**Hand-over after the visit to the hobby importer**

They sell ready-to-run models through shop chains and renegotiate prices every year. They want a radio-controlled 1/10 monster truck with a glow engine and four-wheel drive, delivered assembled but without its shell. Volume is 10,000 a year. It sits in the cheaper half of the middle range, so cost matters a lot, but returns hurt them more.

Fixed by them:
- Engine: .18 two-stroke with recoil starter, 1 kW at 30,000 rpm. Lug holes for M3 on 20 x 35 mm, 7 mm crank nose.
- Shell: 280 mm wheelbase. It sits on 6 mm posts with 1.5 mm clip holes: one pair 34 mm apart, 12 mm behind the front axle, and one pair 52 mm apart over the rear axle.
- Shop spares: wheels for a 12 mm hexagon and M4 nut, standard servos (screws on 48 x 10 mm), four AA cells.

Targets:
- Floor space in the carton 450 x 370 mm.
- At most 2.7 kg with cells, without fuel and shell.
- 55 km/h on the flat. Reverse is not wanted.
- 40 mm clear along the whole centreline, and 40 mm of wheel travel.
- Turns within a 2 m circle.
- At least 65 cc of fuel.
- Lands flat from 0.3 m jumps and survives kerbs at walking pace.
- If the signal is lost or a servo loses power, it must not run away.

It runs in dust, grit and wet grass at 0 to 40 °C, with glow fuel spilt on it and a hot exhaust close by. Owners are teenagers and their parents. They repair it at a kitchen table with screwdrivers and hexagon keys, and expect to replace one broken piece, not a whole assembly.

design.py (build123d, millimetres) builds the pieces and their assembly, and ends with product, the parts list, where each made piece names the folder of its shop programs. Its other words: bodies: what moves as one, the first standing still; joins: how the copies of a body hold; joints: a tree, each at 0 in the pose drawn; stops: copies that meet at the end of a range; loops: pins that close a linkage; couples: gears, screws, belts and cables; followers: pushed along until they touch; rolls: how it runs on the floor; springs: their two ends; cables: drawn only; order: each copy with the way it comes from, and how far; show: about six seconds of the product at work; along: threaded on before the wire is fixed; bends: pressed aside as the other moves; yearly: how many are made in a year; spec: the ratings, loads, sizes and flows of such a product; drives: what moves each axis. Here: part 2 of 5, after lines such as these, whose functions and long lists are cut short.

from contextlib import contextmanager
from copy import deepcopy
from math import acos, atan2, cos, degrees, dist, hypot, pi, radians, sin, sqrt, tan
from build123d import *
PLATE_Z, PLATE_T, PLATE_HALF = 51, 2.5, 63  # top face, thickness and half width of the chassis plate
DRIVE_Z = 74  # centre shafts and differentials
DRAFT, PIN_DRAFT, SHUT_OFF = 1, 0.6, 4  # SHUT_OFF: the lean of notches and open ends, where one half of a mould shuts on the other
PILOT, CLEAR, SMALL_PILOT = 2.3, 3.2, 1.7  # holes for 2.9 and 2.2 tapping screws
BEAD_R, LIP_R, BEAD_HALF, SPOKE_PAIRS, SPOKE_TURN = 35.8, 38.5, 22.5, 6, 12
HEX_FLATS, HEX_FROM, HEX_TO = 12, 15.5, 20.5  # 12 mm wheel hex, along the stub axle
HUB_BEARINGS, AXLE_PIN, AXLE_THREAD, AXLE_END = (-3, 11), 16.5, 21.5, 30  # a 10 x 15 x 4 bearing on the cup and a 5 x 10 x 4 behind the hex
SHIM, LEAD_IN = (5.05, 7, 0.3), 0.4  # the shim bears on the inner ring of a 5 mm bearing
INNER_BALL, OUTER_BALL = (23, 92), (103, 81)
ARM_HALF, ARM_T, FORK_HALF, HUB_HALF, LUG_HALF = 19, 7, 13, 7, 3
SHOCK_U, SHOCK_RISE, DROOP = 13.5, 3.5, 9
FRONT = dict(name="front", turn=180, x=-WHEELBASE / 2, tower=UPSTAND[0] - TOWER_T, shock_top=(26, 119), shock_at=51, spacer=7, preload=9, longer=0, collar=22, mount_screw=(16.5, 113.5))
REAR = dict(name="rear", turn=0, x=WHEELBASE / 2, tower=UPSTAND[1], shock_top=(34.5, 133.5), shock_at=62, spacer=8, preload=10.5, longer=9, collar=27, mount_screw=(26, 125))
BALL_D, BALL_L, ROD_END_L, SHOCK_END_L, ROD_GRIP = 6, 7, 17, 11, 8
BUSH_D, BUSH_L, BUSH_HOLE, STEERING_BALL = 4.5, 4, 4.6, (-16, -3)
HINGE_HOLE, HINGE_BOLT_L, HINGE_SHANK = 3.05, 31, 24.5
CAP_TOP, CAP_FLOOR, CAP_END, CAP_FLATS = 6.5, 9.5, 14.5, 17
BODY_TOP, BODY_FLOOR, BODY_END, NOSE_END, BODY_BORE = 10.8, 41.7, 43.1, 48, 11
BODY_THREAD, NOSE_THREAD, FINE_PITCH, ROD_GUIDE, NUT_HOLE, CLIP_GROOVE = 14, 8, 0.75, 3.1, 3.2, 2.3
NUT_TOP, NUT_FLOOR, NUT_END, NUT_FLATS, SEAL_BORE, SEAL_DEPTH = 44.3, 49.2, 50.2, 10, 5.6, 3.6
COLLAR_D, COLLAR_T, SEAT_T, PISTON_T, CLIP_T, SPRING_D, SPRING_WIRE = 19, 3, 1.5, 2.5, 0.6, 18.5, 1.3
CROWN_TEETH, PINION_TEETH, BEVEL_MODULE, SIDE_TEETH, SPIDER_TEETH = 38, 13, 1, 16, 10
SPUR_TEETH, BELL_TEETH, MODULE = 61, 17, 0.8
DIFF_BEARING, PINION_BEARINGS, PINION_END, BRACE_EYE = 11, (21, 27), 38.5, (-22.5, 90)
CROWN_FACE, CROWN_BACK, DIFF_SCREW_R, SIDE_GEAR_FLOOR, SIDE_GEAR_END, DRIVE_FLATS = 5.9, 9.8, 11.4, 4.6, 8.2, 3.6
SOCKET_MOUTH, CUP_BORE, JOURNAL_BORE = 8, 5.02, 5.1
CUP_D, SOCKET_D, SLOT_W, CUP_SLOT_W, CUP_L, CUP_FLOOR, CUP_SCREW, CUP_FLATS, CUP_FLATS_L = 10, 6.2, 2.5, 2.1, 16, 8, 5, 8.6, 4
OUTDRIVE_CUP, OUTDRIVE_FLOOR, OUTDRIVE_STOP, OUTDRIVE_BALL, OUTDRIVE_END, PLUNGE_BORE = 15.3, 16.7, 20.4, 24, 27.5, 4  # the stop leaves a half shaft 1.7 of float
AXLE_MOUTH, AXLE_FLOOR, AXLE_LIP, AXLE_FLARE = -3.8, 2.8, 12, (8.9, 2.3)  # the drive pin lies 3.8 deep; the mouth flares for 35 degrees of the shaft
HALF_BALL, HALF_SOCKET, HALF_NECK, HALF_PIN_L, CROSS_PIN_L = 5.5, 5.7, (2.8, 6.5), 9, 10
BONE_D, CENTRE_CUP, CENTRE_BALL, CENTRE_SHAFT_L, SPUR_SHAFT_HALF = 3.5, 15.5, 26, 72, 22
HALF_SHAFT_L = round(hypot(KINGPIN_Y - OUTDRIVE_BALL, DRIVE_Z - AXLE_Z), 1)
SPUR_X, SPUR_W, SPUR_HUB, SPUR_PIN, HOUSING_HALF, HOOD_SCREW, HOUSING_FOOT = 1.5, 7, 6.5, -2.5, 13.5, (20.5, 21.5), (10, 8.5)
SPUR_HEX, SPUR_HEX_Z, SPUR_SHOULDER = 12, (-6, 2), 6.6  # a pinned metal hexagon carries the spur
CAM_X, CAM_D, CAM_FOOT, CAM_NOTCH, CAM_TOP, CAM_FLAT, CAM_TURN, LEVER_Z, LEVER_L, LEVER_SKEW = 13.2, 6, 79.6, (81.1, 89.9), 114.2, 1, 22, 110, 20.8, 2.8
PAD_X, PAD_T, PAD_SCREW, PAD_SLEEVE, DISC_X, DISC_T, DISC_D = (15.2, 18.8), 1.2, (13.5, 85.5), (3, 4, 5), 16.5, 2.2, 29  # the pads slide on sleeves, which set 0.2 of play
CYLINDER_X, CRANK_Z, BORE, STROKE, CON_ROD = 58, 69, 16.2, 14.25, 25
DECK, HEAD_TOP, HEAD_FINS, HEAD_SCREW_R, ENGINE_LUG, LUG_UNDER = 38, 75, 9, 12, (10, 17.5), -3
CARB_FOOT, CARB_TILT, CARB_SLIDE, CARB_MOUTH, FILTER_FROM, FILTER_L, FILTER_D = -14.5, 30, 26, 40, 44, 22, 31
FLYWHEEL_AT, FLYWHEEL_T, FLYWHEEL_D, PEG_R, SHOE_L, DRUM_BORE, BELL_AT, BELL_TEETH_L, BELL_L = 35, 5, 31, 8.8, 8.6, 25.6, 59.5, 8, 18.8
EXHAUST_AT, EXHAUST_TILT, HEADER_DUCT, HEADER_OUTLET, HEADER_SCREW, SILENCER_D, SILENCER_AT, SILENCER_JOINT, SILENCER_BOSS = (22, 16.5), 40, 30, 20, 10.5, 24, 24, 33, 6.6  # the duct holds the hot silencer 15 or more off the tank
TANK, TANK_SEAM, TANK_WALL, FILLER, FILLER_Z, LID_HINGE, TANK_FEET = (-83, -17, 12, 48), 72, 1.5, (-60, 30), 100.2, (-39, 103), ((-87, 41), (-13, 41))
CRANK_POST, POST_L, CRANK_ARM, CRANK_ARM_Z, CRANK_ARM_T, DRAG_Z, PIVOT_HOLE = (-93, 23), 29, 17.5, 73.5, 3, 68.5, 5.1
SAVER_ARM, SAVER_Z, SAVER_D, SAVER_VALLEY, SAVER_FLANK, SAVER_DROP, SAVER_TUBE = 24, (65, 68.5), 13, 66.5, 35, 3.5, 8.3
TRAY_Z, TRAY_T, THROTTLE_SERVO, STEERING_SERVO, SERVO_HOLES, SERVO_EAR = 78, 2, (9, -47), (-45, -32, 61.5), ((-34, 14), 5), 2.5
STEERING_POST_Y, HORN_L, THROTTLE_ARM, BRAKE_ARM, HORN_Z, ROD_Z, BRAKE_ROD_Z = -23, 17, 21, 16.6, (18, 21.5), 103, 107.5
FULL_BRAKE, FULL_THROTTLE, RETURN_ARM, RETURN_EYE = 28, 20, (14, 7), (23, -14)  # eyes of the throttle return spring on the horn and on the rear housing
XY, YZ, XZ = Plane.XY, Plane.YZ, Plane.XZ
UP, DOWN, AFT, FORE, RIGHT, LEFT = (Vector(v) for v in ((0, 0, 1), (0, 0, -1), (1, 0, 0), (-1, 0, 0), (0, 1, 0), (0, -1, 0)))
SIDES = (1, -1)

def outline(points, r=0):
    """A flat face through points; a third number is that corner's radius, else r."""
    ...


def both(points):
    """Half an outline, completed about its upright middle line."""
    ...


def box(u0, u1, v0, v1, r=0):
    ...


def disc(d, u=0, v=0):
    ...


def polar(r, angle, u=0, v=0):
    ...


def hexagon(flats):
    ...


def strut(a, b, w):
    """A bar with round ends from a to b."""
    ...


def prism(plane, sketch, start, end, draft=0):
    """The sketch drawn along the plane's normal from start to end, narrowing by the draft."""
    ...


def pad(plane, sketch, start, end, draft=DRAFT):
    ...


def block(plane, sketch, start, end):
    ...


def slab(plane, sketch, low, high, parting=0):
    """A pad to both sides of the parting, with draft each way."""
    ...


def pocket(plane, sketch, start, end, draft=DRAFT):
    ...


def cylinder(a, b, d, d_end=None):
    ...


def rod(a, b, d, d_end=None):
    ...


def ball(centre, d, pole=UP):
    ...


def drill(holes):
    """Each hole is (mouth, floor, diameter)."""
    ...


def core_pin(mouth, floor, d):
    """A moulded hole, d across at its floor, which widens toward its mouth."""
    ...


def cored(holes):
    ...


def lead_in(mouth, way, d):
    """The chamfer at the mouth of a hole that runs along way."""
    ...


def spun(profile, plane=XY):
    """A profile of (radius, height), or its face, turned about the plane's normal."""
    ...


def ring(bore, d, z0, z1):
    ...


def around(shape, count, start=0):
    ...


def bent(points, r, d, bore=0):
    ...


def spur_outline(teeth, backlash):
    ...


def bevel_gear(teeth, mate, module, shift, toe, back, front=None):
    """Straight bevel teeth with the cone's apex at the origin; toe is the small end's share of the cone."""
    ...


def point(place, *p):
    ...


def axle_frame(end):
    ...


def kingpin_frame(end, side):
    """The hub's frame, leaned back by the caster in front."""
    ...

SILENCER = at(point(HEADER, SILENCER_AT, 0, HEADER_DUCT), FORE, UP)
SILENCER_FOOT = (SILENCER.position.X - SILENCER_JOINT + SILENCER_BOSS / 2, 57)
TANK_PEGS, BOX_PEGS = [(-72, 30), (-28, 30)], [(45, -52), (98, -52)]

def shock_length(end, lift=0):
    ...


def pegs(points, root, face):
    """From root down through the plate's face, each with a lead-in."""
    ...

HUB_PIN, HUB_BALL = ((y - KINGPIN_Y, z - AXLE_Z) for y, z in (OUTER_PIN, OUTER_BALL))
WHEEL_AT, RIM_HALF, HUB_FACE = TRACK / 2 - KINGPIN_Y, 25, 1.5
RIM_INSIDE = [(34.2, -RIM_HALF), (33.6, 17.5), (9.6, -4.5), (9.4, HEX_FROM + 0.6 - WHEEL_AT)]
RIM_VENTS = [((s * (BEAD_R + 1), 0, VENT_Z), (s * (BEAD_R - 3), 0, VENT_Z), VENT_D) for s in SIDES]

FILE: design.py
def make_rim():
    front = [(2.1, HEX_FROM + 0.6 - WHEEL_AT), (2.1, HUB_FACE), (8.5, HUB_FACE), (29.5, 21.5), (36.8, RIM_HALF), (LIP_R - 0.1, RIM_HALF), (LIP_R, BEAD_HALF), (BEAD_R, BEAD_HALF), (BEAD_R, -BEAD_HALF), (LIP_R, -BEAD_HALF), (LIP_R - 0.1, -RIM_HALF)]
    window = [polar(9.8, -9), polar(28, -17), polar(32.2, -14), polar(33.6, -6), polar(33.6, 6), polar(32.2, 14), polar(28, 17), polar(9.8, 9)]
    slot = [(11, -0.9), (33.4, -1.7), (33.4, 1.7), (11, 0.9)]
    with BuildPart() as part:
        add(spun(front + RIM_INSIDE))
        add(around(prism(XY, outline(window, 0.6), RIM_HALF, -5, PIN_DRAFT)[0], SPOKE_PAIRS, SPOKE_TURN + 180 / SPOKE_PAIRS), mode=Mode.SUBTRACT)
        add(around(prism(XY, outline(slot), RIM_HALF, -5, PIN_DRAFT)[0], SPOKE_PAIRS, SPOKE_TURN), mode=Mode.SUBTRACT)
        pocket(XY, hexagon(HEX_FLATS + 0.25), HEX_FROM - WHEEL_AT, HEX_TO - WHEEL_AT, PIN_DRAFT)
        cored(RIM_VENTS)
    return part.part


def make_wheel_hex():  # 12 mm hex on a 2 mm cross pin
    with BuildPart() as part:
        pad(XY, hexagon(HEX_FLATS), HEX_FROM, HEX_TO, PIN_DRAFT)
        cored([((0, 0, HEX_TO), (0, 0, HEX_FROM), 5.1)])
        pocket(XY, box(-5.2, 5.2, -1.05, 1.05), HEX_FROM, AXLE_PIN + 1, 0)
    return part.part


# ---------------------------------------------------------------- shafts and cups; profiles are (radius, z)
def socket_profile(mouth, floor, bore, flare=None):
    wide, deep = flare or (SOCKET_MOUTH, (SOCKET_MOUTH - bore) / 2)
    return [(wide / 2, mouth), (bore / 2, mouth + (deep if floor > mouth else -deep)), (bore / 2, floor), (0, floor)]


def socket(profile, slot_end, slot=SLOT_W):
    mouth = profile[0][1]
    add(spun([(0, mouth), *profile]), mode=Mode.SUBTRACT)
    pocket(XY, box(-CUP_D, CUP_D, -slot / 2, slot / 2), mouth, slot_end, 0)


def shaft(profile):
    add(spun([(0, profile[0][1]), *profile, (0, profile[-1][1])]))


STUB_AXLE = [(1.5, AXLE_END), (2, AXLE_END - 0.5), (2, HEX_TO - 0.2), (2.2, HEX_TO - 0.2), (2.5, HEX_TO - 0.5), (2.5, HUB_BEARINGS[1] - 0.3), (3.2, HUB_BEARINGS[1] - 1), (3.2, 6), (CUP_D / 2 - 0.5, 5.4), (CUP_D / 2, 4.9),
             (CUP_D / 2, HUB_BEARINGS[0]), (AXLE_LIP / 2, HUB_BEARINGS[0]), (AXLE_LIP / 2, AXLE_MOUTH)]
AXLE_SOCKET = socket_profile(AXLE_MOUTH, AXLE_FLOOR, HALF_SOCKET, AXLE_FLARE)
OUTDRIVE = [(2.2, SIDE_GEAR_FLOOR), (2.5, SIDE_GEAR_FLOOR + 0.3), (2.5, OUTDRIVE_CUP), (CUP_D / 2 - 0.5, OUTDRIVE_CUP), (CUP_D / 2, OUTDRIVE_CUP + 0.5), (CUP_D / 2, OUTDRIVE_END)]
DRIVE_CUP = [(CUP_D / 2 - 0.5, 0), (CUP_D / 2, 0.5), (CUP_D / 2, CUP_L)]
SPUR_SHAFT = [(2.1, SPUR_SHAFT_HALF), (2.5, SPUR_SHAFT_HALF - 0.4), (2.5, 0.4 - SPUR_SHAFT_HALF), (2.1, -SPUR_SHAFT_HALF)]
SHAFT_FLAT, SHAFT_FLAT_L, OUTDRIVE_TAP, AXLE_SLOT, OUTDRIVE_SLOT, CUP_SLOT, AXLE_PIN_HOLE = 2, 6, 5.5, 3.6, 20, 8.3, 2.1


def make_stub_axle():
    with BuildPart() as part:
        shaft(STUB_AXLE)
        socket(AXLE_SOCKET, AXLE_SLOT)
        drill([((-3, 0, AXLE_PIN), (3, 0, AXLE_PIN), AXLE_PIN_HOLE)])
    return part.part


def make_outdrive():
    with BuildPart() as part:
        shaft(OUTDRIVE)
        socket(socket_profile(OUTDRIVE_END, OUTDRIVE_STOP, HALF_SOCKET), OUTDRIVE_SLOT)
        drill([((0, 0, OUTDRIVE_END), (0, 0, OUTDRIVE_FLOOR), PLUNGE_BORE)])
        for s in SIDES:
            pocket(XY, box(-3, 3, s * DRIVE_FLATS / 2, s * 3), SIDE_GEAR_FLOOR, SIDE_GEAR_END + 0.2, 0)
        drill([((0, 0, SIDE_GEAR_FLOOR), (0, 0, SIDE_GEAR_FLOOR + OUTDRIVE_TAP), 2), ((0, 0, SIDE_GEAR_FLOOR), (0, 0, SIDE_GEAR_FLOOR + OUTDRIVE_TAP + 1.5), 1.6)])
    return part.part


def make_drive_cup():
    with BuildPart() as part:
        shaft(DRIVE_CUP)
        socket(socket_profile(CUP_L, CUP_FLOOR, SOCKET_D), CUP_SLOT, CUP_SLOT_W)
        for s in SIDES:  # flats for the brake disc
            pocket(XY, box(-6, 6, s * CUP_FLATS / 2, s * 6), 0, CUP_FLATS_L, 0)
        drill([((0, 0, 0), (0, 0, CUP_FLOOR), CUP_BORE), ((6, 0, CUP_SCREW), (0, 0, CUP_SCREW), 3)])
    return part.part


def make_spur_shaft():
    with BuildPart() as part:
        shaft(SPUR_SHAFT)
        for s in SIDES:
            pocket(XY, box(SHAFT_FLAT, 3, -3, 3), s * SPUR_SHAFT_HALF, s * (SPUR_SHAFT_HALF - SHAFT_FLAT_L), 0)
        drill([((0, -3, SPUR_X + SPUR_PIN), (0, 3, SPUR_X + SPUR_PIN), 2)])
    return part.part


BONE_TIP = 2  # the balls are flattened this far from their middles
PLUNGE_SPRING = (3.7, 0.4, OUTDRIVE_BALL - BONE_TIP - OUTDRIVE_FLOOR - 0.3)  # keeps the half shaft home in the axle


def ball_ended(length, d, neck=None):
    """neck: the diameter and length of a waist behind each ball."""
    with BuildPart() as part:
        if neck:
            half = [(neck[0] / 2, 0), (neck[0] / 2, neck[1]), (BONE_D / 2, neck[1] + 1)]
            shaft(half + [(r, length - z) for r, z in reversed(half)])
        else:
            rod((0, 0, 0), (0, 0, length), BONE_D)
        add([ball((0, 0, z), d) for z in (0, length)])
        add(cylinder((0, 0, -BONE_TIP), (0, 0, length + BONE_TIP), 10), mode=Mode.INTERSECT)
        drill([((-4, 0, z), (4, 0, z), 2) for z in (0, length)])
    return part.part


def make_half_shaft():
    return ball_ended(HALF_SHAFT_L, HALF_BALL, HALF_NECK)


def make_centre_shaft():
    return ball_ended(CENTRE_SHAFT_L, BALL_D)


# ---------------------------------------------------------------- differentials
DIFF_SCREWS, SIDE_GEAR_SEAT = [polar(DIFF_SCREW_R, 45 + 90 * k) for k in range(4)], 8.3
SIDE_SHIM, SPIDER_WASHER_T, GEAR_FLOAT, DIFF_GASKET_T, DIFF_D = (8.1, 14, 0.2), 0.5, 0.04, 0.3, 27.6  # hard thrust faces hold the four gears in mesh
SIDE_GEAR_BACK, DIFF_SEAL = CROWN_FACE - SIDE_SHIM[2] - GEAR_FLOAT, (7.5, 10.4)  # bore and floor for a 5 x 1.5 O-ring on each outdrive


def gear_seat():
    """For a side gear's hub and the O-ring behind it."""
    (d, floor), step = DIFF_SEAL, SIDE_GEAR_END + 0.2
    return spun([(0, 0), (SIDE_GEAR_SEAT / 2, 0), (SIDE_GEAR_SEAT / 2, step), (d / 2, step + LEAD_IN), (d / 2, floor), (0, floor)])


def journal(bore):
    """The hub that carries a 10 x 15 x 4 bearing."""
    add(spun([(bore / 2, CROWN_BACK - 1), (5.8, CROWN_BACK - 1), (5.75, DIFF_BEARING), (5, DIFF_BEARING), (5, DIFF_BEARING + 3.6), (4.6, DIFF_BEARING + 4), (bore / 2, DIFF_BEARING + 4)]))


def make_crown_wheel():
    with BuildPart() as part:
        bevel_gear(CROWN_TEETH, PINION_TEETH, BEVEL_MODULE, -0.25, 0.75, CROWN_BACK, CROWN_FACE)
        journal(JOURNAL_BORE)
        drill([((0, 0, 0), (0, 0, 16), JOURNAL_BORE)])
        add(gear_seat(), mode=Mode.SUBTRACT)
        add([spun([(0, 5), (1.2, 5), (1.2, CROWN_BACK - 1), (2.2, CROWN_BACK), (0, CROWN_BACK)], Plane((*p, 0))) for p in DIFF_SCREWS], mode=Mode.SUBTRACT)
    return part.part


PINION_BACK, PINION_TOE = PINION_BEARINGS[0] - 0.7, 0.76  # the toe runs clear of the differential case


def make_pinion(stock=0):
    """stock is left on the shank for grinding."""
    with BuildPart() as part:
        bevel_gear(PINION_TEETH, CROWN_TEETH, BEVEL_MODULE, 0.25, PINION_TOE, PINION_BACK)
        shaft([(3.2, 19), (3.2, PINION_BEARINGS[0]), (2.5 + stock * 2.5, PINION_BEARINGS[0]), (2.5 + stock, PINION_END - 0.4 - stock), (2.1, PINION_END)])
        pocket(XY, box(-4, 4, -4, 0.04 - SHAFT_FLAT), PINION_END, PINION_END - SHAFT_FLAT_L, PIN_DRAFT)
        add(cylinder((0, 0, 13), (0, 0, PINION_BEARINGS[0]), 4.6, 2.2), mode=Mode.SUBTRACT)
    return part.part


def make_side_gear():
    with BuildPart() as part:
        bevel_gear(SIDE_TEETH, SPIDER_TEETH, MODULE, -0.15, 0.7, SIDE_GEAR_BACK, 3.2)
        pad(XY, disc(8), SIDE_GEAR_BACK - 0.1, SIDE_GEAR_END, PIN_DRAFT)
        pocket(XY, disc(5.15) & box(-4, 4, -DRIVE_FLATS / 2 - 0.07, DRIVE_FLATS / 2 + 0.07), SIDE_GEAR_END, SIDE_GEAR_FLOOR, PIN_DRAFT)
        add(spun([(0, 3.2), (2.25, 3.2), (1.1, 4.35), (1.1, 5), (0, 5)]), mode=Mode.SUBTRACT)
    return part.part


SPIDER_BACK = 7.3


def make_spider_gear():
    with BuildPart() as part:
        bevel_gear(SPIDER_TEETH, SIDE_TEETH, MODULE, 0.15, 0.72, SPIDER_BACK)
        drill([((0, 0, 0), (0, 0, 8), 3.15)])
    return part.part


CASE_FACE, CROSS_SHAFT_L = DIFF_GASKET_T - CROWN_FACE, 22
DIFF_ROOM = SPIDER_BACK + SPIDER_WASHER_T + GEAR_FLOAT + (3.5 - CASE_FACE) * tan(radians(PIN_DRAFT))  # at its mouth


def diff_room():
    """For the four gears, with a slot that takes each end of the cross shaft."""
    gears = prism(XY, box(-DIFF_ROOM, DIFF_ROOM, -DIFF_ROOM, DIFF_ROOM, 4.4), CASE_FACE, CROWN_FACE, PIN_DRAFT)
    return gears + prism(XY, box(-CROSS_SHAFT_L / 2 - 0.2, CROSS_SHAFT_L / 2 + 0.2, -1.6, 1.6), CASE_FACE, 1.5, PIN_DRAFT)


def make_differential_case():
    with BuildPart() as part:
        pad(XY, disc(DIFF_D), CASE_FACE, CROWN_BACK - 1, PIN_DRAFT)
        journal(5.2)
        add([*diff_room(), gear_seat()], mode=Mode.SUBTRACT)
        cored([((0, 0, DIFF_SEAL[1]), (0, 0, 16), 5.2)] + [((*p, CASE_FACE), (*p, 1), SMALL_PILOT) for p in DIFF_SCREWS])
    return part.part


DIFF_GASKET_HOLES = [((0, 0), 15)] + [(p, 2.3) for p in DIFF_SCREWS]


def make_differential_gasket():
    with BuildPart() as part:
        block(XY, disc(DIFF_D) - [disc(d, *p) for p, d in DIFF_GASKET_HOLES], 0, DIFF_GASKET_T)
    return part.part


# ---------------------------------------------------------------- centre drive and brake; the housings' origin is the spur's middle
def spur_socket():
    return prism(XY, hexagon(SPUR_HEX + 0.05), *SPUR_HEX_Z)[0]


def make_spur_gear():
    with BuildPart() as part:
        block(XY, spur_outline(SPUR_TEETH, 0.06), -SPUR_W / 2, SPUR_W / 2)
        for s, boss in zip(SIDES, (SPUR_HEX_Z[1] + 2.5, SPUR_HEX_Z[0])):
            pocket(XY, disc(41), s * SPUR_W / 2, s * 1.5)
            pad(XY, disc(18), s, boss)
            cored([((*polar(14.5, 60 * k), s * 2), (*polar(14.5, 60 * k), 0), 7) for k in range(6)])
        pad(XY, disc(SPUR_SHOULDER + 2), 4, SPUR_HUB - 0.5)
        pad(XY, disc(SPUR_SHOULDER), 5, SPUR_HUB)
        drill([((0, 0, -SPUR_HUB), (0, 0, SPUR_HUB), CUP_BORE)])
        add(spur_socket(), mode=Mode.SUBTRACT)
    return part.part


def make_spur_hub():
    low, high = SPUR_HEX_Z
    with BuildPart() as part:
        hex_nut_blank(SPUR_HEX, high, low)
        rod((0, 0, -SPUR_HUB), (0, 0, low), SPUR_SHOULDER)
        drill([((0, 0, -SPUR_HUB), (0, 0, high), CUP_BORE), ((0, -7, SPUR_PIN), (0, 7, SPUR_PIN), 2)])
    return part.part


HOUSING_PLATE, HOUSING_DEPTH = HOUSING_HALF - 3, PLATE_Z - DRIVE_Z
HOUSING_HOLES = [((HOUSING_FOOT[0], s * HOUSING_FOOT[1], HOUSING_DEPTH), (HOUSING_FOOT[0], s * HOUSING_FOOT[1], HOUSING_DEPTH + 8.5), PILOT) for s in SIDES]
HOUSING_SEAT = ((0, 0, 0), (SPUR_HUB + 4, 0, 0), 10)
HOOD = [(-29, 5, 1), (-25, 25.5, 3), (-13, 25.5, 4), (0, 30.4, 20), (13, 25.5, 4), (25, 25.5, 3), (25, 16, 1)]
HOOD_MOUTH = [(-27.3, 7), (-27.3, -40), (30, -40), (30, 3), (22.4, 15.8), (0, 7)]  # the opening under the hood's two ends


def housing_hollow():
    """Room for the spur; the edges of its opening lean."""
    return prism(YZ, disc(53), 0, HOUSING_PLATE, DRAFT)[0] + prism(YZ, outline(HOOD_MOUTH), 0, HOUSING_PLATE, SHUT_OFF)[0]


def housing_half():
    pad(YZ, outline(HOOD + [(13, 2, 4), (13, HOUSING_DEPTH, 0), (-13, HOUSING_DEPTH, 0), (-13, 5, 3)]), 0, HOUSING_HALF, PIN_DRAFT)
    add(housing_hollow(), mode=Mode.SUBTRACT)
    pad(YZ, disc(15), HOUSING_PLATE + 1, SPUR_HUB)
    for s in SIDES:
        pad(YZ, box(s * HOUSING_FOOT[1] - 3.4, s * HOUSING_FOOT[1] + 3.4, HOUSING_DEPTH + 0.25, HOUSING_DEPTH + 11, 1), HOUSING_PLATE + 1, SPUR_HUB)
    drill([HOUSING_SEAT, ((0, 0, 0), (HOUSING_HALF, 0, 0), 8.2), *HOUSING_HOLES])
    add(lead_in((SPUR_HUB, 0, 0), AFT, HOUSING_SEAT[2]), mode=Mode.SUBTRACT)


HOOD_SINK = 2.5
HOOD_PANELS = [[(1, 8), (1, 28.2), (12.5, 23.6, 3), (16, 23.6), (16, 18), (22.5, 17), (12, 4, 3), (8.5, 4)], [(-1, 8), (-1, 28.2), (-12.5, 23.6, 3), (-16, 23.6), (-16, 18), (-24.5, 16.5), (-26.4, 7), (-8.5, 7)]]


def make_front_housing():
    with BuildPart() as part:
        housing_half()
        for panel in HOOD_PANELS:  # they leave a rim and a middle rib
            pocket(YZ, outline(panel, 0.8), HOUSING_HALF, HOUSING_HALF - 1)
        for s in SIDES:
            y, z = s * HOOD_SCREW[0], HOOD_SCREW[1]
            cored([((HOUSING_HALF, y, z), (0, y, z), 3), ((HOUSING_HALF, y, z), (HOUSING_HALF - HOOD_SINK, y, z), 5.8)])
        mirror(about=YZ, mode=Mode.REPLACE)
    return part.part


CAM_BORE = ((CAM_X - SPUR_X, 0, 32), (CAM_X - SPUR_X, 0, CAM_FOOT - DRIVE_Z), CAM_D + 0.2)
LEVER_WIRE = 2
LEVER_STOP = LEVER_WIRE / 2 + (CAM_X - SPUR_X) * tan(radians(LEVER_SKEW)) + 0.03


RETURN_Z, EYE_HOLE, EYE_T = TRAY_Z + HORN_Z[0], 2.2, 2.5
RETURN_HOLE = ((RETURN_EYE[0] - SPUR_X, RETURN_EYE[1], RETURN_Z + 10 - DRIVE_Z), (RETURN_EYE[0] - SPUR_X, RETURN_EYE[1], RETURN_Z - 2 - DRIVE_Z), EYE_HOLE)


def make_rear_housing():
    with BuildPart() as part:
        housing_half()
        rod((CAM_X - SPUR_X, 0, CAM_NOTCH[1] + 0.4 - DRIVE_Z), (CAM_X - SPUR_X, 0, 28), CAM_D + 3.2)
        pad(YZ, box(-4.9, 4.9, 5.4, 27.5), CAM_X - SPUR_X, SPUR_HUB + 0.3)
        pad(YZ, box(LEVER_STOP, LEVER_STOP + 2.5, 28.2, LEVER_Z - DRIVE_Z + 1, 0.5), 0, 5, PIN_DRAFT)  # stop for the brake lever
        (x, y, _), z = RETURN_HOLE[0], RETURN_Z - DRIVE_Z  # eye for the throttle return spring
        pad(YZ, box(y - 2.8, y + 4.5, z, z + EYE_T, 0.5), HOUSING_HALF - 1, x + 3.2, PIN_DRAFT)
        for s in SIDES:
            y, z = s * PAD_SCREW[0], PAD_SCREW[1] - DRIVE_Z
            pad(YZ, disc(6.4, y, z), HOUSING_PLATE + 1, 4.8)
            cored([((HOUSING_HALF, y, z), (4.8, y, z), PILOT), ((0, s * HOOD_SCREW[0], HOOD_SCREW[1]), (9.5, s * HOOD_SCREW[0], HOOD_SCREW[1]), PILOT)])
        drill([CAM_BORE, RETURN_HOLE])
    return part.part


BRAKE_CAM = [(CAM_D / 2 - 0.4, CAM_TOP), (CAM_D / 2, CAM_TOP - 0.4), (CAM_D / 2, CAM_FOOT + 0.4), (CAM_D / 2 - 0.4, CAM_FOOT)]
EYE_R, EYE_BEND, LEVER_TAIL = LEVER_Z - BRAKE_ROD_Z, 280, 4
LEVER_HOLE, CAM_TAP_DRILL = (*((*polar(s * (CAM_D / 2 + 0.3), -CAM_TURN - LEVER_SKEW), LEVER_Z) for s in SIDES), LEVER_WIRE + 0.1), LEVER_Z - 1.5


def make_brake_cam():
    with BuildPart() as part:
        shaft(BRAKE_CAM)
        pocket(XY, box(CAM_FLAT, 4, -4, 4), *CAM_NOTCH, 0)
        drill([LEVER_HOLE, ((0, 0, CAM_TOP), (0, 0, LEVER_Z), 3), ((0, 0, CAM_TOP), (0, 0, CAM_TAP_DRILL), 2.5)])
    return part.part


def make_brake_lever():
    with BuildPart() as part:
        with BuildLine(XZ) as wire:
            Line((LEVER_TAIL, LEVER_Z), (-LEVER_L, LEVER_Z))
            CenterArc((-LEVER_L, BRAKE_ROD_Z), EYE_R, 90, EYE_BEND)
        with BuildSketch(Plane((LEVER_TAIL, 0, LEVER_Z), z_dir=FORE)):
            Circle(LEVER_WIRE / 2)
        sweep(path=wire.wire())
    return part.part


PAD_HOLE = PAD_SLEEVE[1] + 0.2
PAD_OUTLINE = [(x, y, 2) for x, y in ((-18, -4), (18, -4), (18, 4), (-18, 4))]


def make_brake_pad():
    with BuildPart() as part:
        block(XY, outline(PAD_OUTLINE) - [disc(PAD_HOLE, s * PAD_SCREW[0]) for s in SIDES], 0, PAD_T)
    return part.part


def make_brake_disc():
    with BuildPart() as part:
        block(XY, disc(DISC_D) - (disc(CUP_D + 0.3) & box(-6, 6, -CUP_FLATS / 2 - 0.1, CUP_FLATS / 2 + 0.1)), 0, DISC_T)
    return part.part

# ---------------------------------------------------------------- shocks: z runs down from the top eye
def shock_body_profile(end):
    more, r = end["longer"], BODY_THREAD / 2
    return [(NOSE_THREAD / 2 - 0.4, NOSE_END + more), (NOSE_THREAD / 2, NOSE_END + more - 0.4), (NOSE_THREAD / 2, BODY_END + more), (6, BODY_END + more), (6.5, BODY_END + more - 0.5),
            (6.5, end["collar"] + 6.5), (r, end["collar"] + 6), (r, BODY_TOP + 0.4), (r - 0.4, BODY_TOP)]


def shock_body(end):
    more = end["longer"]
    with BuildPart() as part:
        shaft(shock_body_profile(end))
        drill([((0, 0, 0), (0, 0, BODY_FLOOR + more), BODY_BORE), ((0, 0, 0), (0, 0, 70), ROD_GUIDE), ((0, 0, 70), (0, 0, NOSE_END + more - SEAL_DEPTH), SEAL_BORE)])
    return part.part


def make_front_shock_body():
    return shock_body(FRONT)


def make_rear_shock_body():
    return shock_body(REAR)


def hex_nut_blank(flats, z0, z1):
    corner = flats / sqrt(3) + 0.1
    block(XY, hexagon(flats), z0, z1)
    add(spun([(0, z0), (flats / 2, z0), (corner, z0 + (corner - flats / 2) * (1 if z1 > z0 else -1)), (corner, z1), (0, z1)]), mode=Mode.INTERSECT)


def make_shock_cap():
    with BuildPart() as part:
        hex_nut_blank(CAP_FLATS, CAP_TOP, CAP_END)
        drill([((0, 0, CAP_END), (0, 0, BODY_TOP), BODY_THREAD), ((0, 0, CAP_END), (0, 0, CAP_FLOOR), BODY_THREAD - FINE_PITCH), ((0, 0, 0), (0, 0, CAP_END), 3)])
    return part.part


NUT_RELIEF = (NOSE_THREAD + 0.2, NUT_END - NUT_TOP - 1)  # passes over the run-out of the body's thread


def make_seal_nut():  # z runs up from its lower face
    with BuildPart() as part:
        hex_nut_blank(NUT_FLATS, 0, NUT_END - NUT_TOP)
        drill([((0, 0, 9), (0, 0, NUT_END - NOSE_END), NOSE_THREAD), ((0, 0, 9), (0, 0, NUT_END - NUT_FLOOR), NOSE_THREAD - FINE_PITCH), ((0, 0, 0), (0, 0, 9), NUT_HOLE)])
        drill([((0, 0, 9), (0, 0, NUT_RELIEF[1]), NUT_RELIEF[0])])
    return part.part


COLLAR = [(COLLAR_D / 2 - 0.4, 0), (COLLAR_D / 2, 0.4), (COLLAR_D / 2, COLLAR_T)]


def make_preload_collar():
    with BuildPart() as part:
        shaft(COLLAR)
        drill([((0, 0, 0), (0, 0, COLLAR_T), BODY_THREAD)])
    return part.part


def make_bladder():  # the shock is filled and bled at half stroke, so that it gives both ways
    with BuildPart() as part:
        add(spun([(0, BODY_TOP + 2.4), (3.4, BODY_TOP + 2.4, 1), (4.2, CAP_FLOOR), (6.55, CAP_FLOOR), (6.55, BODY_TOP + 0.2), (5.2, BODY_TOP + 0.2), (4.2, BODY_TOP + 3.4, 1.5), (0, BODY_TOP + 3.4)]))
    return part.part


ROD_HEAD, ROD_THREAD_L, SHOCK_GRIP = (5, 1), 7, 6


def shock_rod_length(end):
    """From under its head to its tip."""
    return round(shock_length(end, -DROOP) - SHOCK_END_L + SHOCK_GRIP - (BODY_FLOOR + end["longer"] - CLIP_T - PISTON_T), 1)


def shock_rod(end):
    tip = shock_rod_length(end)
    with BuildPart() as part:
        shaft([(ROD_HEAD[0] / 2, -ROD_HEAD[1]), (ROD_HEAD[0] / 2, 0), (1.5, 0), (1.5, PISTON_T), (CLIP_GROOVE / 2, PISTON_T), (CLIP_GROOVE / 2, PISTON_T + CLIP_T + 0.05), (1.5, PISTON_T + CLIP_T + 0.05), (1.5, tip)])
    return part.part


def make_front_shock_rod():
    return shock_rod(FRONT)


def make_rear_shock_rod():
    return shock_rod(REAR)


def make_shock_piston():
    with BuildPart() as part:
        block(XY, disc(BODY_BORE - 0.2) - [disc(3.1), disc(1.2, 3.7), disc(1.2, -3.7)], 0, PISTON_T)
    return part.part


def make_spring_seat():
    with BuildPart() as part:
        add(spun([(1.6, 0), (COLLAR_D / 2, 0), (COLLAR_D / 2, SEAT_T), (7.9, SEAT_T), (7.8, SEAT_T + 2.5), (6.6, SEAT_T + 2.5), (6.5, SEAT_T), (1.6, SEAT_T)]))
    return part.part


def spring_length(end):
    return shock_length(end) - SHOCK_END_L - SEAT_T - end["collar"] - COLLAR_T


def coil(d, wire, length):
    with BuildPart() as part:
        add(ring(d - 2 * wire, d, 0, length))
    return part.part


def make_front_spring():
    return coil(SPRING_D, SPRING_WIRE, spring_length(FRONT))


def make_rear_spring():
    return coil(SPRING_D, SPRING_WIRE, spring_length(REAR))


# ---------------------------------------------------------------- steering and links
def upper_link_ends(end, side=1):
    return point(axle_frame(end), end["tower"] - BALL_L / 2, side * INNER_BALL[0], INNER_BALL[1]), point(kingpin_frame(end, side), -side * (LUG_HALF + BALL_L / 2), *HUB_BALL)


def tie_rod_ends(side=1):
    return (Vector(CRANK_POST[0] - CRANK_ARM, side * CRANK_POST[1], CRANK_ARM_Z + BALL_L / 2),
            point(kingpin_frame(FRONT, -side), -side * STEERING_BALL[0], STEERING_BALL[1], LUG_HALF + BALL_L / 2))


STEERING_HORN_Z = (15, 18)
SERVO_LINK_ENDS = (Vector(STEERING_SERVO[0], STEERING_SERVO[1] - STEERING_HORN_Z[1] - BALL_L / 2, STEERING_SERVO[2] + HORN_L), Vector(CRANK_POST[0], -CRANK_POST[1] - SAVER_ARM, SAVER_Z[1] + BALL_L / 2))
ROD_LENGTHS = {name: round((a - b).length - 2 * (ROD_END_L - ROD_GRIP)) for name, (a, b) in {"Upper link": upper_link_ends(FRONT), "Tie rod": tie_rod_ends(), "Servo link": SERVO_LINK_ENDS}.items()}
LINK_THREAD_L = 10


def link_rod(length):
    with BuildPart() as part:
        rod((0, 0, 0), (0, 0, length), 3)
    return part.part


def make_upper_link():
    return link_rod(ROD_LENGTHS["Upper link"])


def make_tie_rod():
    return link_rod(ROD_LENGTHS["Tie rod"])


def make_servo_link():
    return link_rod(ROD_LENGTHS["Servo link"])


SAVER_SPRING, THROTTLE_SPRING, BRAKE_SPRING = (15.5, 1.5, 12), (4.6, 0.4, 20), (3.8, 0.3, 15)  # outside, wire, fitted length
SAVER_SEAT, SAVER_CREST = SAVER_Z[0] - SAVER_SPRING[2], CRANK_ARM_Z - CRANK_ARM_T - 0.4


def saver_vee(grow):
    """One greased vee right across the hub. Under 42 N of spring it gives at 0.3 to 0.5 N m, where the servo stalls at 0.85,
    and it centres from 50 degrees each way, at which the arm's sleeve meets the spring's seat."""
    half = SAVER_D / 2 + 1
    return prism(YZ, outline(both([(0, SAVER_VALLEY - grow), (half, SAVER_VALLEY - grow + half * tan(radians(SAVER_FLANK)))])), -half, half)[0]


def saver_bore():
    """It tapers with the bellcrank's tube."""
    return core_pin((0, 0, SAVER_CREST), (0, 0, SAVER_SEAT + SAVER_DROP), SAVER_TUBE - 0.15)


def make_bellcrank():
    under = CRANK_ARM_Z - CRANK_ARM_T
    with BuildPart() as part:
        pad(XY, disc(SAVER_D + 0.2) + outline([(0, -5), (0, 5), (-CRANK_ARM - 3.6, 3.6, 3), (-CRANK_ARM - 3.6, -3.6, 3)]), under, CRANK_ARM_Z)
        pad(XY, disc(SAVER_TUBE), under, PLATE_Z + POST_L - 0.2)
        add(saver_vee(0) & prism(XY, disc(SAVER_D), under, SAVER_Z[0], DRAFT)[0])
        pad(XY, disc(SAVER_TUBE), under, PLATE_Z + 0.2, PIN_DRAFT)
        pad(XY, disc(6.4, -CRANK_ARM), under, DRAG_Z)
        for x, low, high, d in ((0, PLATE_Z, PLATE_Z + POST_L, PIVOT_HOLE), (-CRANK_ARM, DRAG_Z, CRANK_ARM_Z, HINGE_HOLE)):
            cored([((x, 0, z), (x, 0, under), d) for z in (low, high)])
    return part.part


def make_saver_arm():
    with BuildPart() as part:
        pad(XY, disc(SAVER_D), SAVER_Z[0], SAVER_CREST)
        add(saver_vee(0.02), mode=Mode.SUBTRACT)
        pad(XY, disc(SAVER_SPRING[0] + 0.3), SAVER_Z[0], SAVER_VALLEY - 0.2)
        pad(XY, box(-3, 3, -SAVER_ARM, -5) + disc(7, 0, -SAVER_ARM), *SAVER_Z)
        pad(XY, disc(6.8, 0, -SAVER_ARM), SAVER_Z[0], SAVER_Z[1] - 6.5)
        pad(XY, disc(SAVER_SPRING[0] - 2 * SAVER_SPRING[1] - 0.5), SAVER_Z[0], SAVER_SEAT + SAVER_DROP)  # a long sleeve, so that the link does not cock it
        add(saver_bore(), mode=Mode.SUBTRACT)
        cored([((0, -SAVER_ARM, z), (0, -SAVER_ARM, SAVER_Z[0]), PILOT) for z in (SAVER_Z[1], SAVER_Z[1] - 6.5)])
    return part.part


def make_saver_spring():
    return coil(*SAVER_SPRING)


def make_plunge_spring():
    return coil(*PLUNGE_SPRING)


def make_brake_spring():
    return coil(*BRAKE_SPRING)


def make_throttle_spring():
    return coil(*THROTTLE_SPRING)


def make_drag_link():  # set back round the gear case's nose
    y, back, knee = CRANK_POST[1], 4.8, 16
    with BuildPart() as part:
        pad(XY, box(back - 2, back + 2, -knee, knee) + [strut((0, s * y), (back, s * knee), 4.4) for s in SIDES] + [disc(7.6, 0, s * y) for s in SIDES], 0, BUSH_L - 0.4)
        cored([((0, s * y, BUSH_L), (0, s * y, 0), BUSH_HOLE) for s in SIDES])
    return part.part


SPLINE, SPLINE_TOP = 25, 16


def spline(grow):
    return outline([polar((2.95 if k % 2 else 2.65) + grow, 180 * k / SPLINE) for k in range(2 * SPLINE)])


def horn_hub(parting):
    pad(XY, disc(9), parting, SPLINE_TOP - 3)
    pocket(XY, spline(0.02), SPLINE_TOP - 3, SPLINE_TOP, 0)
    drill([((0, 0, 10), (0, 0, 25), CLEAR)])


def make_steering_horn():
    with BuildPart() as part:
        pad(XY, outline([(-5, -5, 4.5), (5, -5, 4.5), (3.3, HORN_L + 3.4, 3), (-3.3, HORN_L + 3.4, 3)]), *STEERING_HORN_Z[::-1])
        pad(XY, disc(6, 0, HORN_L), STEERING_HORN_Z[0], STEERING_HORN_Z[1] - 6)
        horn_hub(STEERING_HORN_Z[0])
        cored([((0, HORN_L, STEERING_HORN_Z[1] - 6), (0, HORN_L, STEERING_HORN_Z[1]), PILOT)])
    return part.part


def make_throttle_horn():
    rim = [(-25, -3.8, 3.4), (0, -5.8, 20), (THROTTLE_ARM + 4, -3.8, 3.4), (THROTTLE_ARM + 4, 3.8, 3.4), (0, 5.8, 20), (-25, 3.8, 3.4)]
    with BuildPart() as part:
        pad(XY, outline(rim), *HORN_Z)
        pad(XY, strut((RETURN_ARM[0], 2), RETURN_ARM, 5.6), HORN_Z[0], HORN_Z[0] + EYE_T)  # eye for the return spring
        horn_hub(HORN_Z[0])
        cored([((x, 0, HORN_Z[1]), (x, 0, HORN_Z[0]), d) for x, d in ((0, 6), (THROTTLE_ARM, 4.75), (-BRAKE_ARM, 2.2), (-BRAKE_ARM - 5, 2.2))] + [((*RETURN_ARM, HORN_Z[1]), (*RETURN_ARM, HORN_Z[0]), EYE_HOLE)])
    return part.part


SWIVEL_Z, SWIVEL_LIFT = TRAY_Z + HORN_Z[1], 0.05
SWIVEL_HOLE = ((0, -4, ROD_Z - SWIVEL_Z), (0, 4, ROD_Z - SWIVEL_Z), 2.2)


def make_swivel():
    stem = HORN_Z[0] - HORN_Z[1] - 0.2
    with BuildPart() as part:
        pad(XY, box(-3.2, 3.2, -3, 3, 1.5), SWIVEL_LIFT, 6.2)
        pad(XY, disc(4.55), SWIVEL_LIFT, stem, PIN_DRAFT)
        cored([((0, 0, stem), (0, 0, 1.6), SMALL_PILOT)])
        drill([SWIVEL_HOLE])
    return part.part


THROTTLE_ROD_L, CUSHION_L, BRAKE_GAP, BRAKE_BEND, BRAKE_ROD = 62, 12, 0.75, 3, [(0, 0, -16.5), (0, 0, 0), (0, 66.5, 0)]


def make_throttle_rod():
    with BuildPart() as part:
        rod((0, 0, 0), (0, 0, THROTTLE_ROD_L), 2)
    return part.part


def make_brake_rod():
    with BuildPart() as part:
        add(bent(BRAKE_ROD, BRAKE_BEND, 2))
    return part.part


# ---------------------------------------------------------------- clutch: z runs forward along the crankshaft
FLYWHEEL_CONE, PEG_D, PEG_L, NOSE_D, NOSE_FROM = (9.6, 8.2), 2.5, 12, 7, 34  # the cone suits the split collet on a 7 mm crank nose


def make_flywheel():
    with BuildPart() as part:
        add(spun([(FLYWHEEL_CONE[0] / 2, 0), (FLYWHEEL_D / 2 - 0.5, 0), (FLYWHEEL_D / 2, 0.5), (FLYWHEEL_D / 2, FLYWHEEL_T - 0.5), (FLYWHEEL_D / 2 - 0.5, FLYWHEEL_T), (FLYWHEEL_CONE[1] / 2, FLYWHEEL_T)]))
        drill([((s * PEG_R, 0, 0), (s * PEG_R, 0, FLYWHEEL_T), PEG_D) for s in SIDES])
    return part.part


GARTER_R, GARTER_D = 10.7, 1.5  # floor of its groove, and its coil
SHOE_SWING = 1.9  # about its peg, until it meets the drum


def make_clutch_shoe():
    sector = outline([(0, 0), *(polar(20, a) for a in (-18, 40, 100, 155))])
    with BuildPart() as part:
        pad(XY, (disc(DRUM_BORE - 0.6) - disc(12.4)) & sector, 0, SHOE_L, PIN_DRAFT)
        pocket(XY, disc(30) - disc(2 * GARTER_R), SHOE_L, SHOE_L - GARTER_D - 0.3, 0)
        cored([((PEG_R, 0, SHOE_L), (PEG_R, 0, 0), PEG_D + 0.2)])
    return part.part


BELL_FLOOR, BELL_BORE, BELL_BACKLASH, BELL_FLOAT, DRUM_D = BELL_TEETH_L + 2.5, 8, 0.16, 0.25, 29


def make_clutch_bell():  # pinion and drum are one piece; z runs aft from its end
    with BuildPart() as part:
        block(XY, spur_outline(BELL_TEETH, BELL_BACKLASH), 0, BELL_TEETH_L)
        shaft([(DRUM_D / 2, BELL_TEETH_L), (DRUM_D / 2, BELL_L)])
        drill([((0, 0, BELL_L), (0, 0, BELL_FLOOR), DRUM_BORE), ((0, 0, 0), (0, 0, BELL_L), BELL_BORE)])
        add([lead_in((0, 0, 0), UP, BELL_BORE - 0.2), lead_in((0, 0, BELL_FLOOR), DOWN, BELL_BORE - 0.2)], mode=Mode.SUBTRACT)
    return part.part


def make_collet():
    wide, narrow = FLYWHEEL_CONE
    cone = lambda z: ((wide + (narrow - wide) * (z - FLYWHEEL_AT) / FLYWHEEL_T) / 2, z)
    end = FLYWHEEL_AT + FLYWHEEL_T - 0.7
    with BuildPart() as part:
        add(spun([(NOSE_D / 2, NOSE_FROM), (wide / 2, NOSE_FROM), cone(FLYWHEEL_AT), cone(end), (NOSE_D / 2, end)]))
        pocket(XY, box(0, wide, -0.4, 0.4), NOSE_FROM, end, 0)
    return part.part


MOUNT_H, MOUNT_W, MOUNT_HALF_L, LUG_T = CRANK_Z + LUG_UNDER - PLATE_Z, 7.2, 13.4, 7.5


def make_engine_mount():  # tapped through, for the engine's screws from above and the plate's from below
    with BuildPart() as part:
        pad(XY, box(-MOUNT_HALF_L, MOUNT_HALF_L, -MOUNT_W / 2, MOUNT_W / 2, 3), 0, MOUNT_H, 1.3)
        pocket(XY, box(-6, 6, -1.8, 1.8, 1.5), 0, MOUNT_H - 3, 2)
        drill([((s * ENGINE_LUG[0], 0, 0), (s * ENGINE_LUG[0], 0, MOUNT_H), 3) for s in SIDES])
    return part.part


# ---------------------------------------------------------------- exhaust and air filter
FLANGE_T, PIPE_D, NIPPLE_HOLE = 3.5, 12, 2.5
HEADER_SEATS = [((0, s * HEADER_SCREW, FLANGE_T + 3), (0, s * HEADER_SCREW, FLANGE_T), 6.4) for s in SIDES]


def header_passages():
    return cylinder((0, 0, -1), (0, 0, HEADER_DUCT + 1), 8.8, 7.4), cylinder((HEADER_OUTLET + 1, 0, HEADER_DUCT), (-2, 0, HEADER_DUCT), 8.8, 7.4)


def make_header():
    with BuildPart() as part:
        add(prism(XY, outline([(0, -HEADER_SCREW - 8, 3.4), (9, 0, 6), (0, HEADER_SCREW + 8, 3.4), (-7.4, 2.8), (-7.5, 0), (-7.4, -2.8)]), 0, FLANGE_T + 1))
        add(prism(YZ, outline(both([(20, 0), (20, FLANGE_T - 0.2), (0, FLANGE_T + 0.4)])), -10, 10), mode=Mode.INTERSECT)
        rod((0, 0, 1), (0, 0, HEADER_DUCT), PIPE_D + 0.4)
        add(ball((0, 0, HEADER_DUCT), PIPE_D + 0.8, AFT))
        rod((0, 0, HEADER_DUCT), (HEADER_OUTLET, 0, HEADER_DUCT), PIPE_D)
        add(header_passages(), mode=Mode.SUBTRACT)
        drill(HEADER_SEATS)
        add([cylinder((0, s * HEADER_SCREW, 0), (0, s * HEADER_SCREW, FLANGE_T), 3.8, 3.3) for s in SIDES], mode=Mode.SUBTRACT)
    return part.part


SILENCER_R, SILENCER_WALL, SILENCER_FRONT, NIPPLE_BOSS, CAST_DRAFT, CAST_ROOT = SILENCER_D / 2, 1.6, 53, 17, 2, 1
SILENCER_BORE, SILENCER_TAPER, SILENCER_NOSE, NIPPLE_AT = SILENCER_R - SILENCER_WALL, (9, SILENCER_JOINT - SILENCER_BOSS), 9, SILENCER_JOINT - SILENCER_BOSS / 2
SILENCER_FLANGE_R, SILENCER_FLANGE_T, SPIGOT_R, SPIGOT_L, SPIGOT_PLAY, SPIGOT_TAPER = 13.6, (2, 4), 11.8, 2, 0.3, 0.15  # the cone's spigot centres the can
SILENCER_EARS, SILENCER_EAR_HOLE = [polar(20.5, angle) for angle in (-50, 120)], (4.1, 3.4)  # not opposite, so that the tail pipe can only point outward
TAIL_PIPE_AT, TAIL_PIPE_END, TAIL_PIPE_D, TAIL_PIPE_BORE = 37, 22, (10.4, 9.6), (5.5, 6.6)
SILENCER_REAR_ROOM = [(0, -1), (4.15, -1), (4.5, SILENCER_TAPER[0] + 0.3, 3), (SILENCER_BORE - 0.25, SILENCER_TAPER[1] + 0.3, 3), (SILENCER_BORE + 0.1, SILENCER_JOINT + SPIGOT_L), (0, SILENCER_JOINT + SPIGOT_L)]
SILENCER_FRONT_ROOM = [(0, 0), (SPIGOT_R + SPIGOT_PLAY, 0), (SPIGOT_R, SPIGOT_L + SPIGOT_PLAY), (SILENCER_BORE, SPIGOT_L + SPIGOT_PLAY),
                       (SILENCER_BORE - 1, SILENCER_FRONT - SILENCER_NOSE - 0.5, 3), (5, SILENCER_FRONT - SILENCER_WALL, CAST_ROOT), (0, SILENCER_FRONT - SILENCER_WALL)]
SILENCER_FOOT_AT, SILENCER_FOOT_H, SILENCER_WEB = point(SILENCER.inverse(), *SILENCER_FOOT, PLATE_Z), 6, 3
CAN_GATE_LAND = [(-14, -3), (-14, 3), (-8, 9), (-8, -9)]  # a flat on the flange, where the gate is trimmed off
CONE_TAPS = [((NIPPLE_BOSS, 0, NIPPLE_AT), (SILENCER_BORE - 0.5, 0, NIPPLE_AT), 3), (tuple(SILENCER_FOOT_AT), tuple(SILENCER_FOOT_AT + Vector(SILENCER_FOOT_H, 0, 0)), 3)]
CAN_TAPS = [((*p, 0), (*p, SILENCER_BOSS), 3) for p in SILENCER_EARS]


def eared(d, *more):
    """A silencer flange with its two ears, all corners rounded."""
    face = (disc(d) + [*more, *(disc(SILENCER_BOSS, *p) + strut((0, 0), p, SILENCER_WEB) for p in SILENCER_EARS)]).face()
    edges = face.outer_wire().order_edges()
    corners = [b @ 0 for a, b in zip(edges, edges[1:] + edges[:1]) if (a % 1).get_angle(b % 0) > 5]
    return face.fillet_2d(CAST_ROOT, [face.vertices().sort_by_distance(p)[0] for p in corners])


def silencer_ear_holes():
    return [cylinder((*p, SILENCER_JOINT), (*p, SILENCER_TAPER[1]), *SILENCER_EAR_HOLE) for p in SILENCER_EARS]


def cast_silencer_cone():
    x, y, _ = SILENCER_FOOT_AT
    half, top, band = SILENCER_BOSS / 2, x + SILENCER_FOOT_H, SILENCER_R + SILENCER_BOSS * tan(radians(CAST_DRAFT))
    foot = box(x - 2, top, y - half, y + half) + strut((top - SILENCER_WEB / 2, y), (top - SILENCER_WEB / 2, 0), SILENCER_WEB)
    with BuildPart() as part:
        add(spun([(0, 0), (PIPE_D / 2 - 0.1, 0), (PIPE_D / 2 + 0.15, SILENCER_TAPER[0], 3), (SILENCER_R, SILENCER_TAPER[1]), (0, SILENCER_TAPER[1])]))
        pad(XY, eared(2 * band, foot, box(0, NIPPLE_BOSS + 2, -half, half)), SILENCER_JOINT, SILENCER_TAPER[1], CAST_DRAFT)
        pad(XY, disc(2 * SILENCER_FLANGE_R), SILENCER_JOINT, SILENCER_JOINT - SILENCER_FLANGE_T[0], CAST_DRAFT)
        rod((0, 0, SILENCER_JOINT), (0, 0, SILENCER_JOINT + SPIGOT_L), 2 * SPIGOT_R, 2 * (SPIGOT_R - SPIGOT_TAPER))
        pocket(XY, box(x - 3, x, y - 5, y + 5) + box(NIPPLE_BOSS, NIPPLE_BOSS + 3, -5, 5), 0, SILENCER_JOINT, 0)  # square seats for the foot and the nipple
        add([spun(SILENCER_REAR_ROOM), *silencer_ear_holes()], mode=Mode.SUBTRACT)
    return part.part


def make_silencer_cone():
    with BuildPart() as part:
        add(cast_silencer_cone())
        drill(CONE_TAPS)
    return part.part


def tail_pipe_bore():
    return cylinder((0, SILENCER_BORE - 2, TAIL_PIPE_AT), (0, TAIL_PIPE_END, TAIL_PIPE_AT), *TAIL_PIPE_BORE)


def cast_silencer_can():
    with BuildPart() as part:
        add(spun([(0, 0), (SILENCER_FLANGE_R - 0.5, 0), (SILENCER_FLANGE_R - 0.5, SILENCER_FLANGE_T[1]), (SILENCER_R, SILENCER_FLANGE_T[1], CAST_ROOT),
                  (SILENCER_R - 1, SILENCER_FRONT - SILENCER_NOSE, 4.6), (5.8, SILENCER_FRONT, 2.6), (0, SILENCER_FRONT)]))
        pad(XY, eared(2 * SILENCER_FLANGE_R, outline(CAN_GATE_LAND)), 0, SILENCER_FLANGE_T[1], CAST_DRAFT)
        pad(XY, Sketch([disc(SILENCER_BOSS, *p) for p in SILENCER_EARS]), 0, SILENCER_BOSS, CAST_DRAFT)
        rod((0, SILENCER_BORE - 2, TAIL_PIPE_AT), (0, TAIL_PIPE_END, TAIL_PIPE_AT), *TAIL_PIPE_D)
        add([spun(SILENCER_FRONT_ROOM), tail_pipe_bore()], mode=Mode.SUBTRACT)
    return part.part


def make_silencer_can():
    with BuildPart() as part:
        add(cast_silencer_can())
        drill(CAN_TAPS)
    return part.part


FILTER_R, FILTER_WALL, CARB_NECK = FILTER_D / 2, 1.4, 10
FILTER_ROOM = [(0, 0), (FILTER_R - FILTER_WALL, 0), (FILTER_R - FILTER_WALL - 0.3, FILTER_L - 1.5), (0, FILTER_L - 1.5)]


def make_filter_housing():
    with BuildPart() as part:
        add(spun([(0, 0), (FILTER_R, 0), (FILTER_R - 0.3, FILTER_L, 0.8), (0, FILTER_L)]))
        add(spun(FILTER_ROOM), mode=Mode.SUBTRACT)
        drill([((0, 0, 0), (0, 0, FILTER_L), 25)])
    return part.part


def make_filter_neck():  # a barb grips the housing
    low = CARB_MOUTH - FILTER_FROM - 6
    with BuildPart() as part:
        add(spun([(CARB_NECK / 2, low), (CARB_NECK / 2 + 1.8, low), (CARB_NECK / 2 + 1.8, -3.5), (FILTER_R, -1.5), (FILTER_R, 0), (FILTER_R - FILTER_WALL, 0), (FILTER_R - FILTER_WALL, 2), (FILTER_R - FILTER_WALL + 0.5, 2.4), (FILTER_R - FILTER_WALL - 0.2, 4.5), (FILTER_R - 3.4, 4.5), (FILTER_R - 3.6, 0.2),
                  (3.6, -2), (3.6, low + 6), (CARB_NECK / 2, low + 6)]))
    return part.part


FOAM_D, FOAM_T = 28, 8


def make_filter_foam():
    with BuildPart() as part:
        block(XY, disc(FOAM_D), 0, FOAM_T)
    return part.part


# ---------------------------------------------------------------- tank and radio box
def tank_plan(grow):
    x0, x1, y0, y1 = TANK
    return box(x0 - grow, x1 + grow, y0 - grow, y1 + grow, 5 + grow)


TANK_GATE, GATE_GAP = (-30, TANK[3], TANK_SEAM), 5  # a gap in the tub's lip clears the stub of the top's gate


def make_tank_tub():
    with BuildPart() as part:
        pad(XY, tank_plan(0), TANK_SEAM, PLATE_Z + 1)
        pegs(TANK_PEGS, PLATE_Z + 1.5, PLATE_Z)
        slab(XY, tank_plan(1.2), TANK_SEAM - 1.5, TANK_SEAM + 1.5, TANK_SEAM)
        for x, y in TANK_FEET:
            pad(XY, strut((x, y), (x + (4 if x < TANK[0] else -4), y), 6.6), TANK_SEAM, PLATE_Z)
            cored([((x, y, PLATE_Z), (x, y, PLATE_Z + 9), PILOT), ((x, y, TANK_SEAM), (x, y, PLATE_Z + 11), 2.6)])
        pocket(XY, tank_plan(0.05), TANK_SEAM + 1.5, TANK_SEAM, 0)
        pocket(XY, box(-GATE_GAP / 2, GATE_GAP / 2, -1, 2).moved(Location(TANK_GATE[:2])), TANK_SEAM + 1.5, TANK_SEAM, SHUT_OFF)
        pocket(XY, tank_plan(-TANK_WALL), TANK_SEAM, PLATE_Z + 1 + TANK_WALL)
    return part.part


TANK_SHOULDER, TANK_TOP, NECK_D, FUEL_OUTLET, OUTLET_Z = 86, 95, 27, (-27, 24), 99.5
TANK_SHOULDERS = ((0, 0.3, 6), (0.4, 0.9, 6.5), (0.75, 2.2, 7), (1, 4.2, 8))  # share of the rise, inset, corner radius
LID_SPRING, LID_EARS, TANK_EARS = (7.7, 1.2, 12.2), (6.5, 8.4), (8.6, 11.4)  # the spring's outside, wire and length
LID_PIN_HOLE = ((LID_HINGE[0], FILLER[1] - TANK_EARS[1] - 1, LID_HINGE[1]), (LID_HINGE[0], FILLER[1] + TANK_EARS[1] + 1, LID_HINGE[1]), 2.1)


def tank_dome(wall):
    """Drafted walls, and a shoulder that rounds in to the flat top, furthest at the front."""
    x0, x1, y0, y1 = TANK
    sections = [tank_plan(-wall).outer_wire().moved(Location((0, 0, TANK_SEAM)))]
    for rise, inset, r in TANK_SHOULDERS:
        inner = inset + wall * (1 - 0.3 * rise)
        plan = box(x0 + inner + 0.7 * inset, x1 - inner, y0 + inner, y1 - inner, r - wall)
        sections.append(plan.outer_wire().moved(Location((0, 0, TANK_SHOULDER + rise * (TANK_TOP - wall - TANK_SHOULDER)))))
    return Solid.make_loft(sections[:2], True).fuse(Solid.make_loft(sections[1:]))


def make_tank_top():
    x, z = LID_HINGE
    with BuildPart() as part:
        add(tank_dome(0))
        pad(XY, disc(NECK_D, *FILLER), TANK_TOP - 1, FILLER_Z)
        pad(XY, disc(7, *FUEL_OUTLET), TANK_TOP - 1, OUTLET_Z)
        for s in SIDES:
            pad(XY, box(x - 3, x + 3, FILLER[1] + s * TANK_EARS[0], FILLER[1] + s * TANK_EARS[1], 0.8), TANK_TOP - 1, z + 2.8, PIN_DRAFT)
        add(tank_dome(TANK_WALL), mode=Mode.SUBTRACT)
        cored([((*FILLER, FILLER_Z), (*FILLER, TANK_TOP - 3), NECK_D - 4.4), ((*FUEL_OUTLET, OUTLET_Z), (*FUEL_OUTLET, TANK_TOP - 3), NIPPLE_HOLE)])
        add(cylinder((*FILLER, FILLER_Z), (*FILLER, FILLER_Z - 0.5), NECK_D - 3.4, NECK_D - 4.4), mode=Mode.SUBTRACT)  # lead-in for the seal
        drill([LID_PIN_HOLE])
    return part.part


LID_Z, LID_T, LID_NIPPLE_Z, SEAL_GROOVE = FILLER_Z, 2.5, 6.5, (10.15, 2.1)
LID_PIN = (LID_HINGE[0] - FILLER[0], LID_HINGE[1] - LID_Z)
LID_HOLES = [((LID_PIN[0], -LID_EARS[1] - 1, LID_PIN[1]), (LID_PIN[0], LID_EARS[1] + 1, LID_PIN[1]), 2.2), ((0, -4, LID_NIPPLE_Z), (0, 4.8, LID_NIPPLE_Z), NIPPLE_HOLE)]
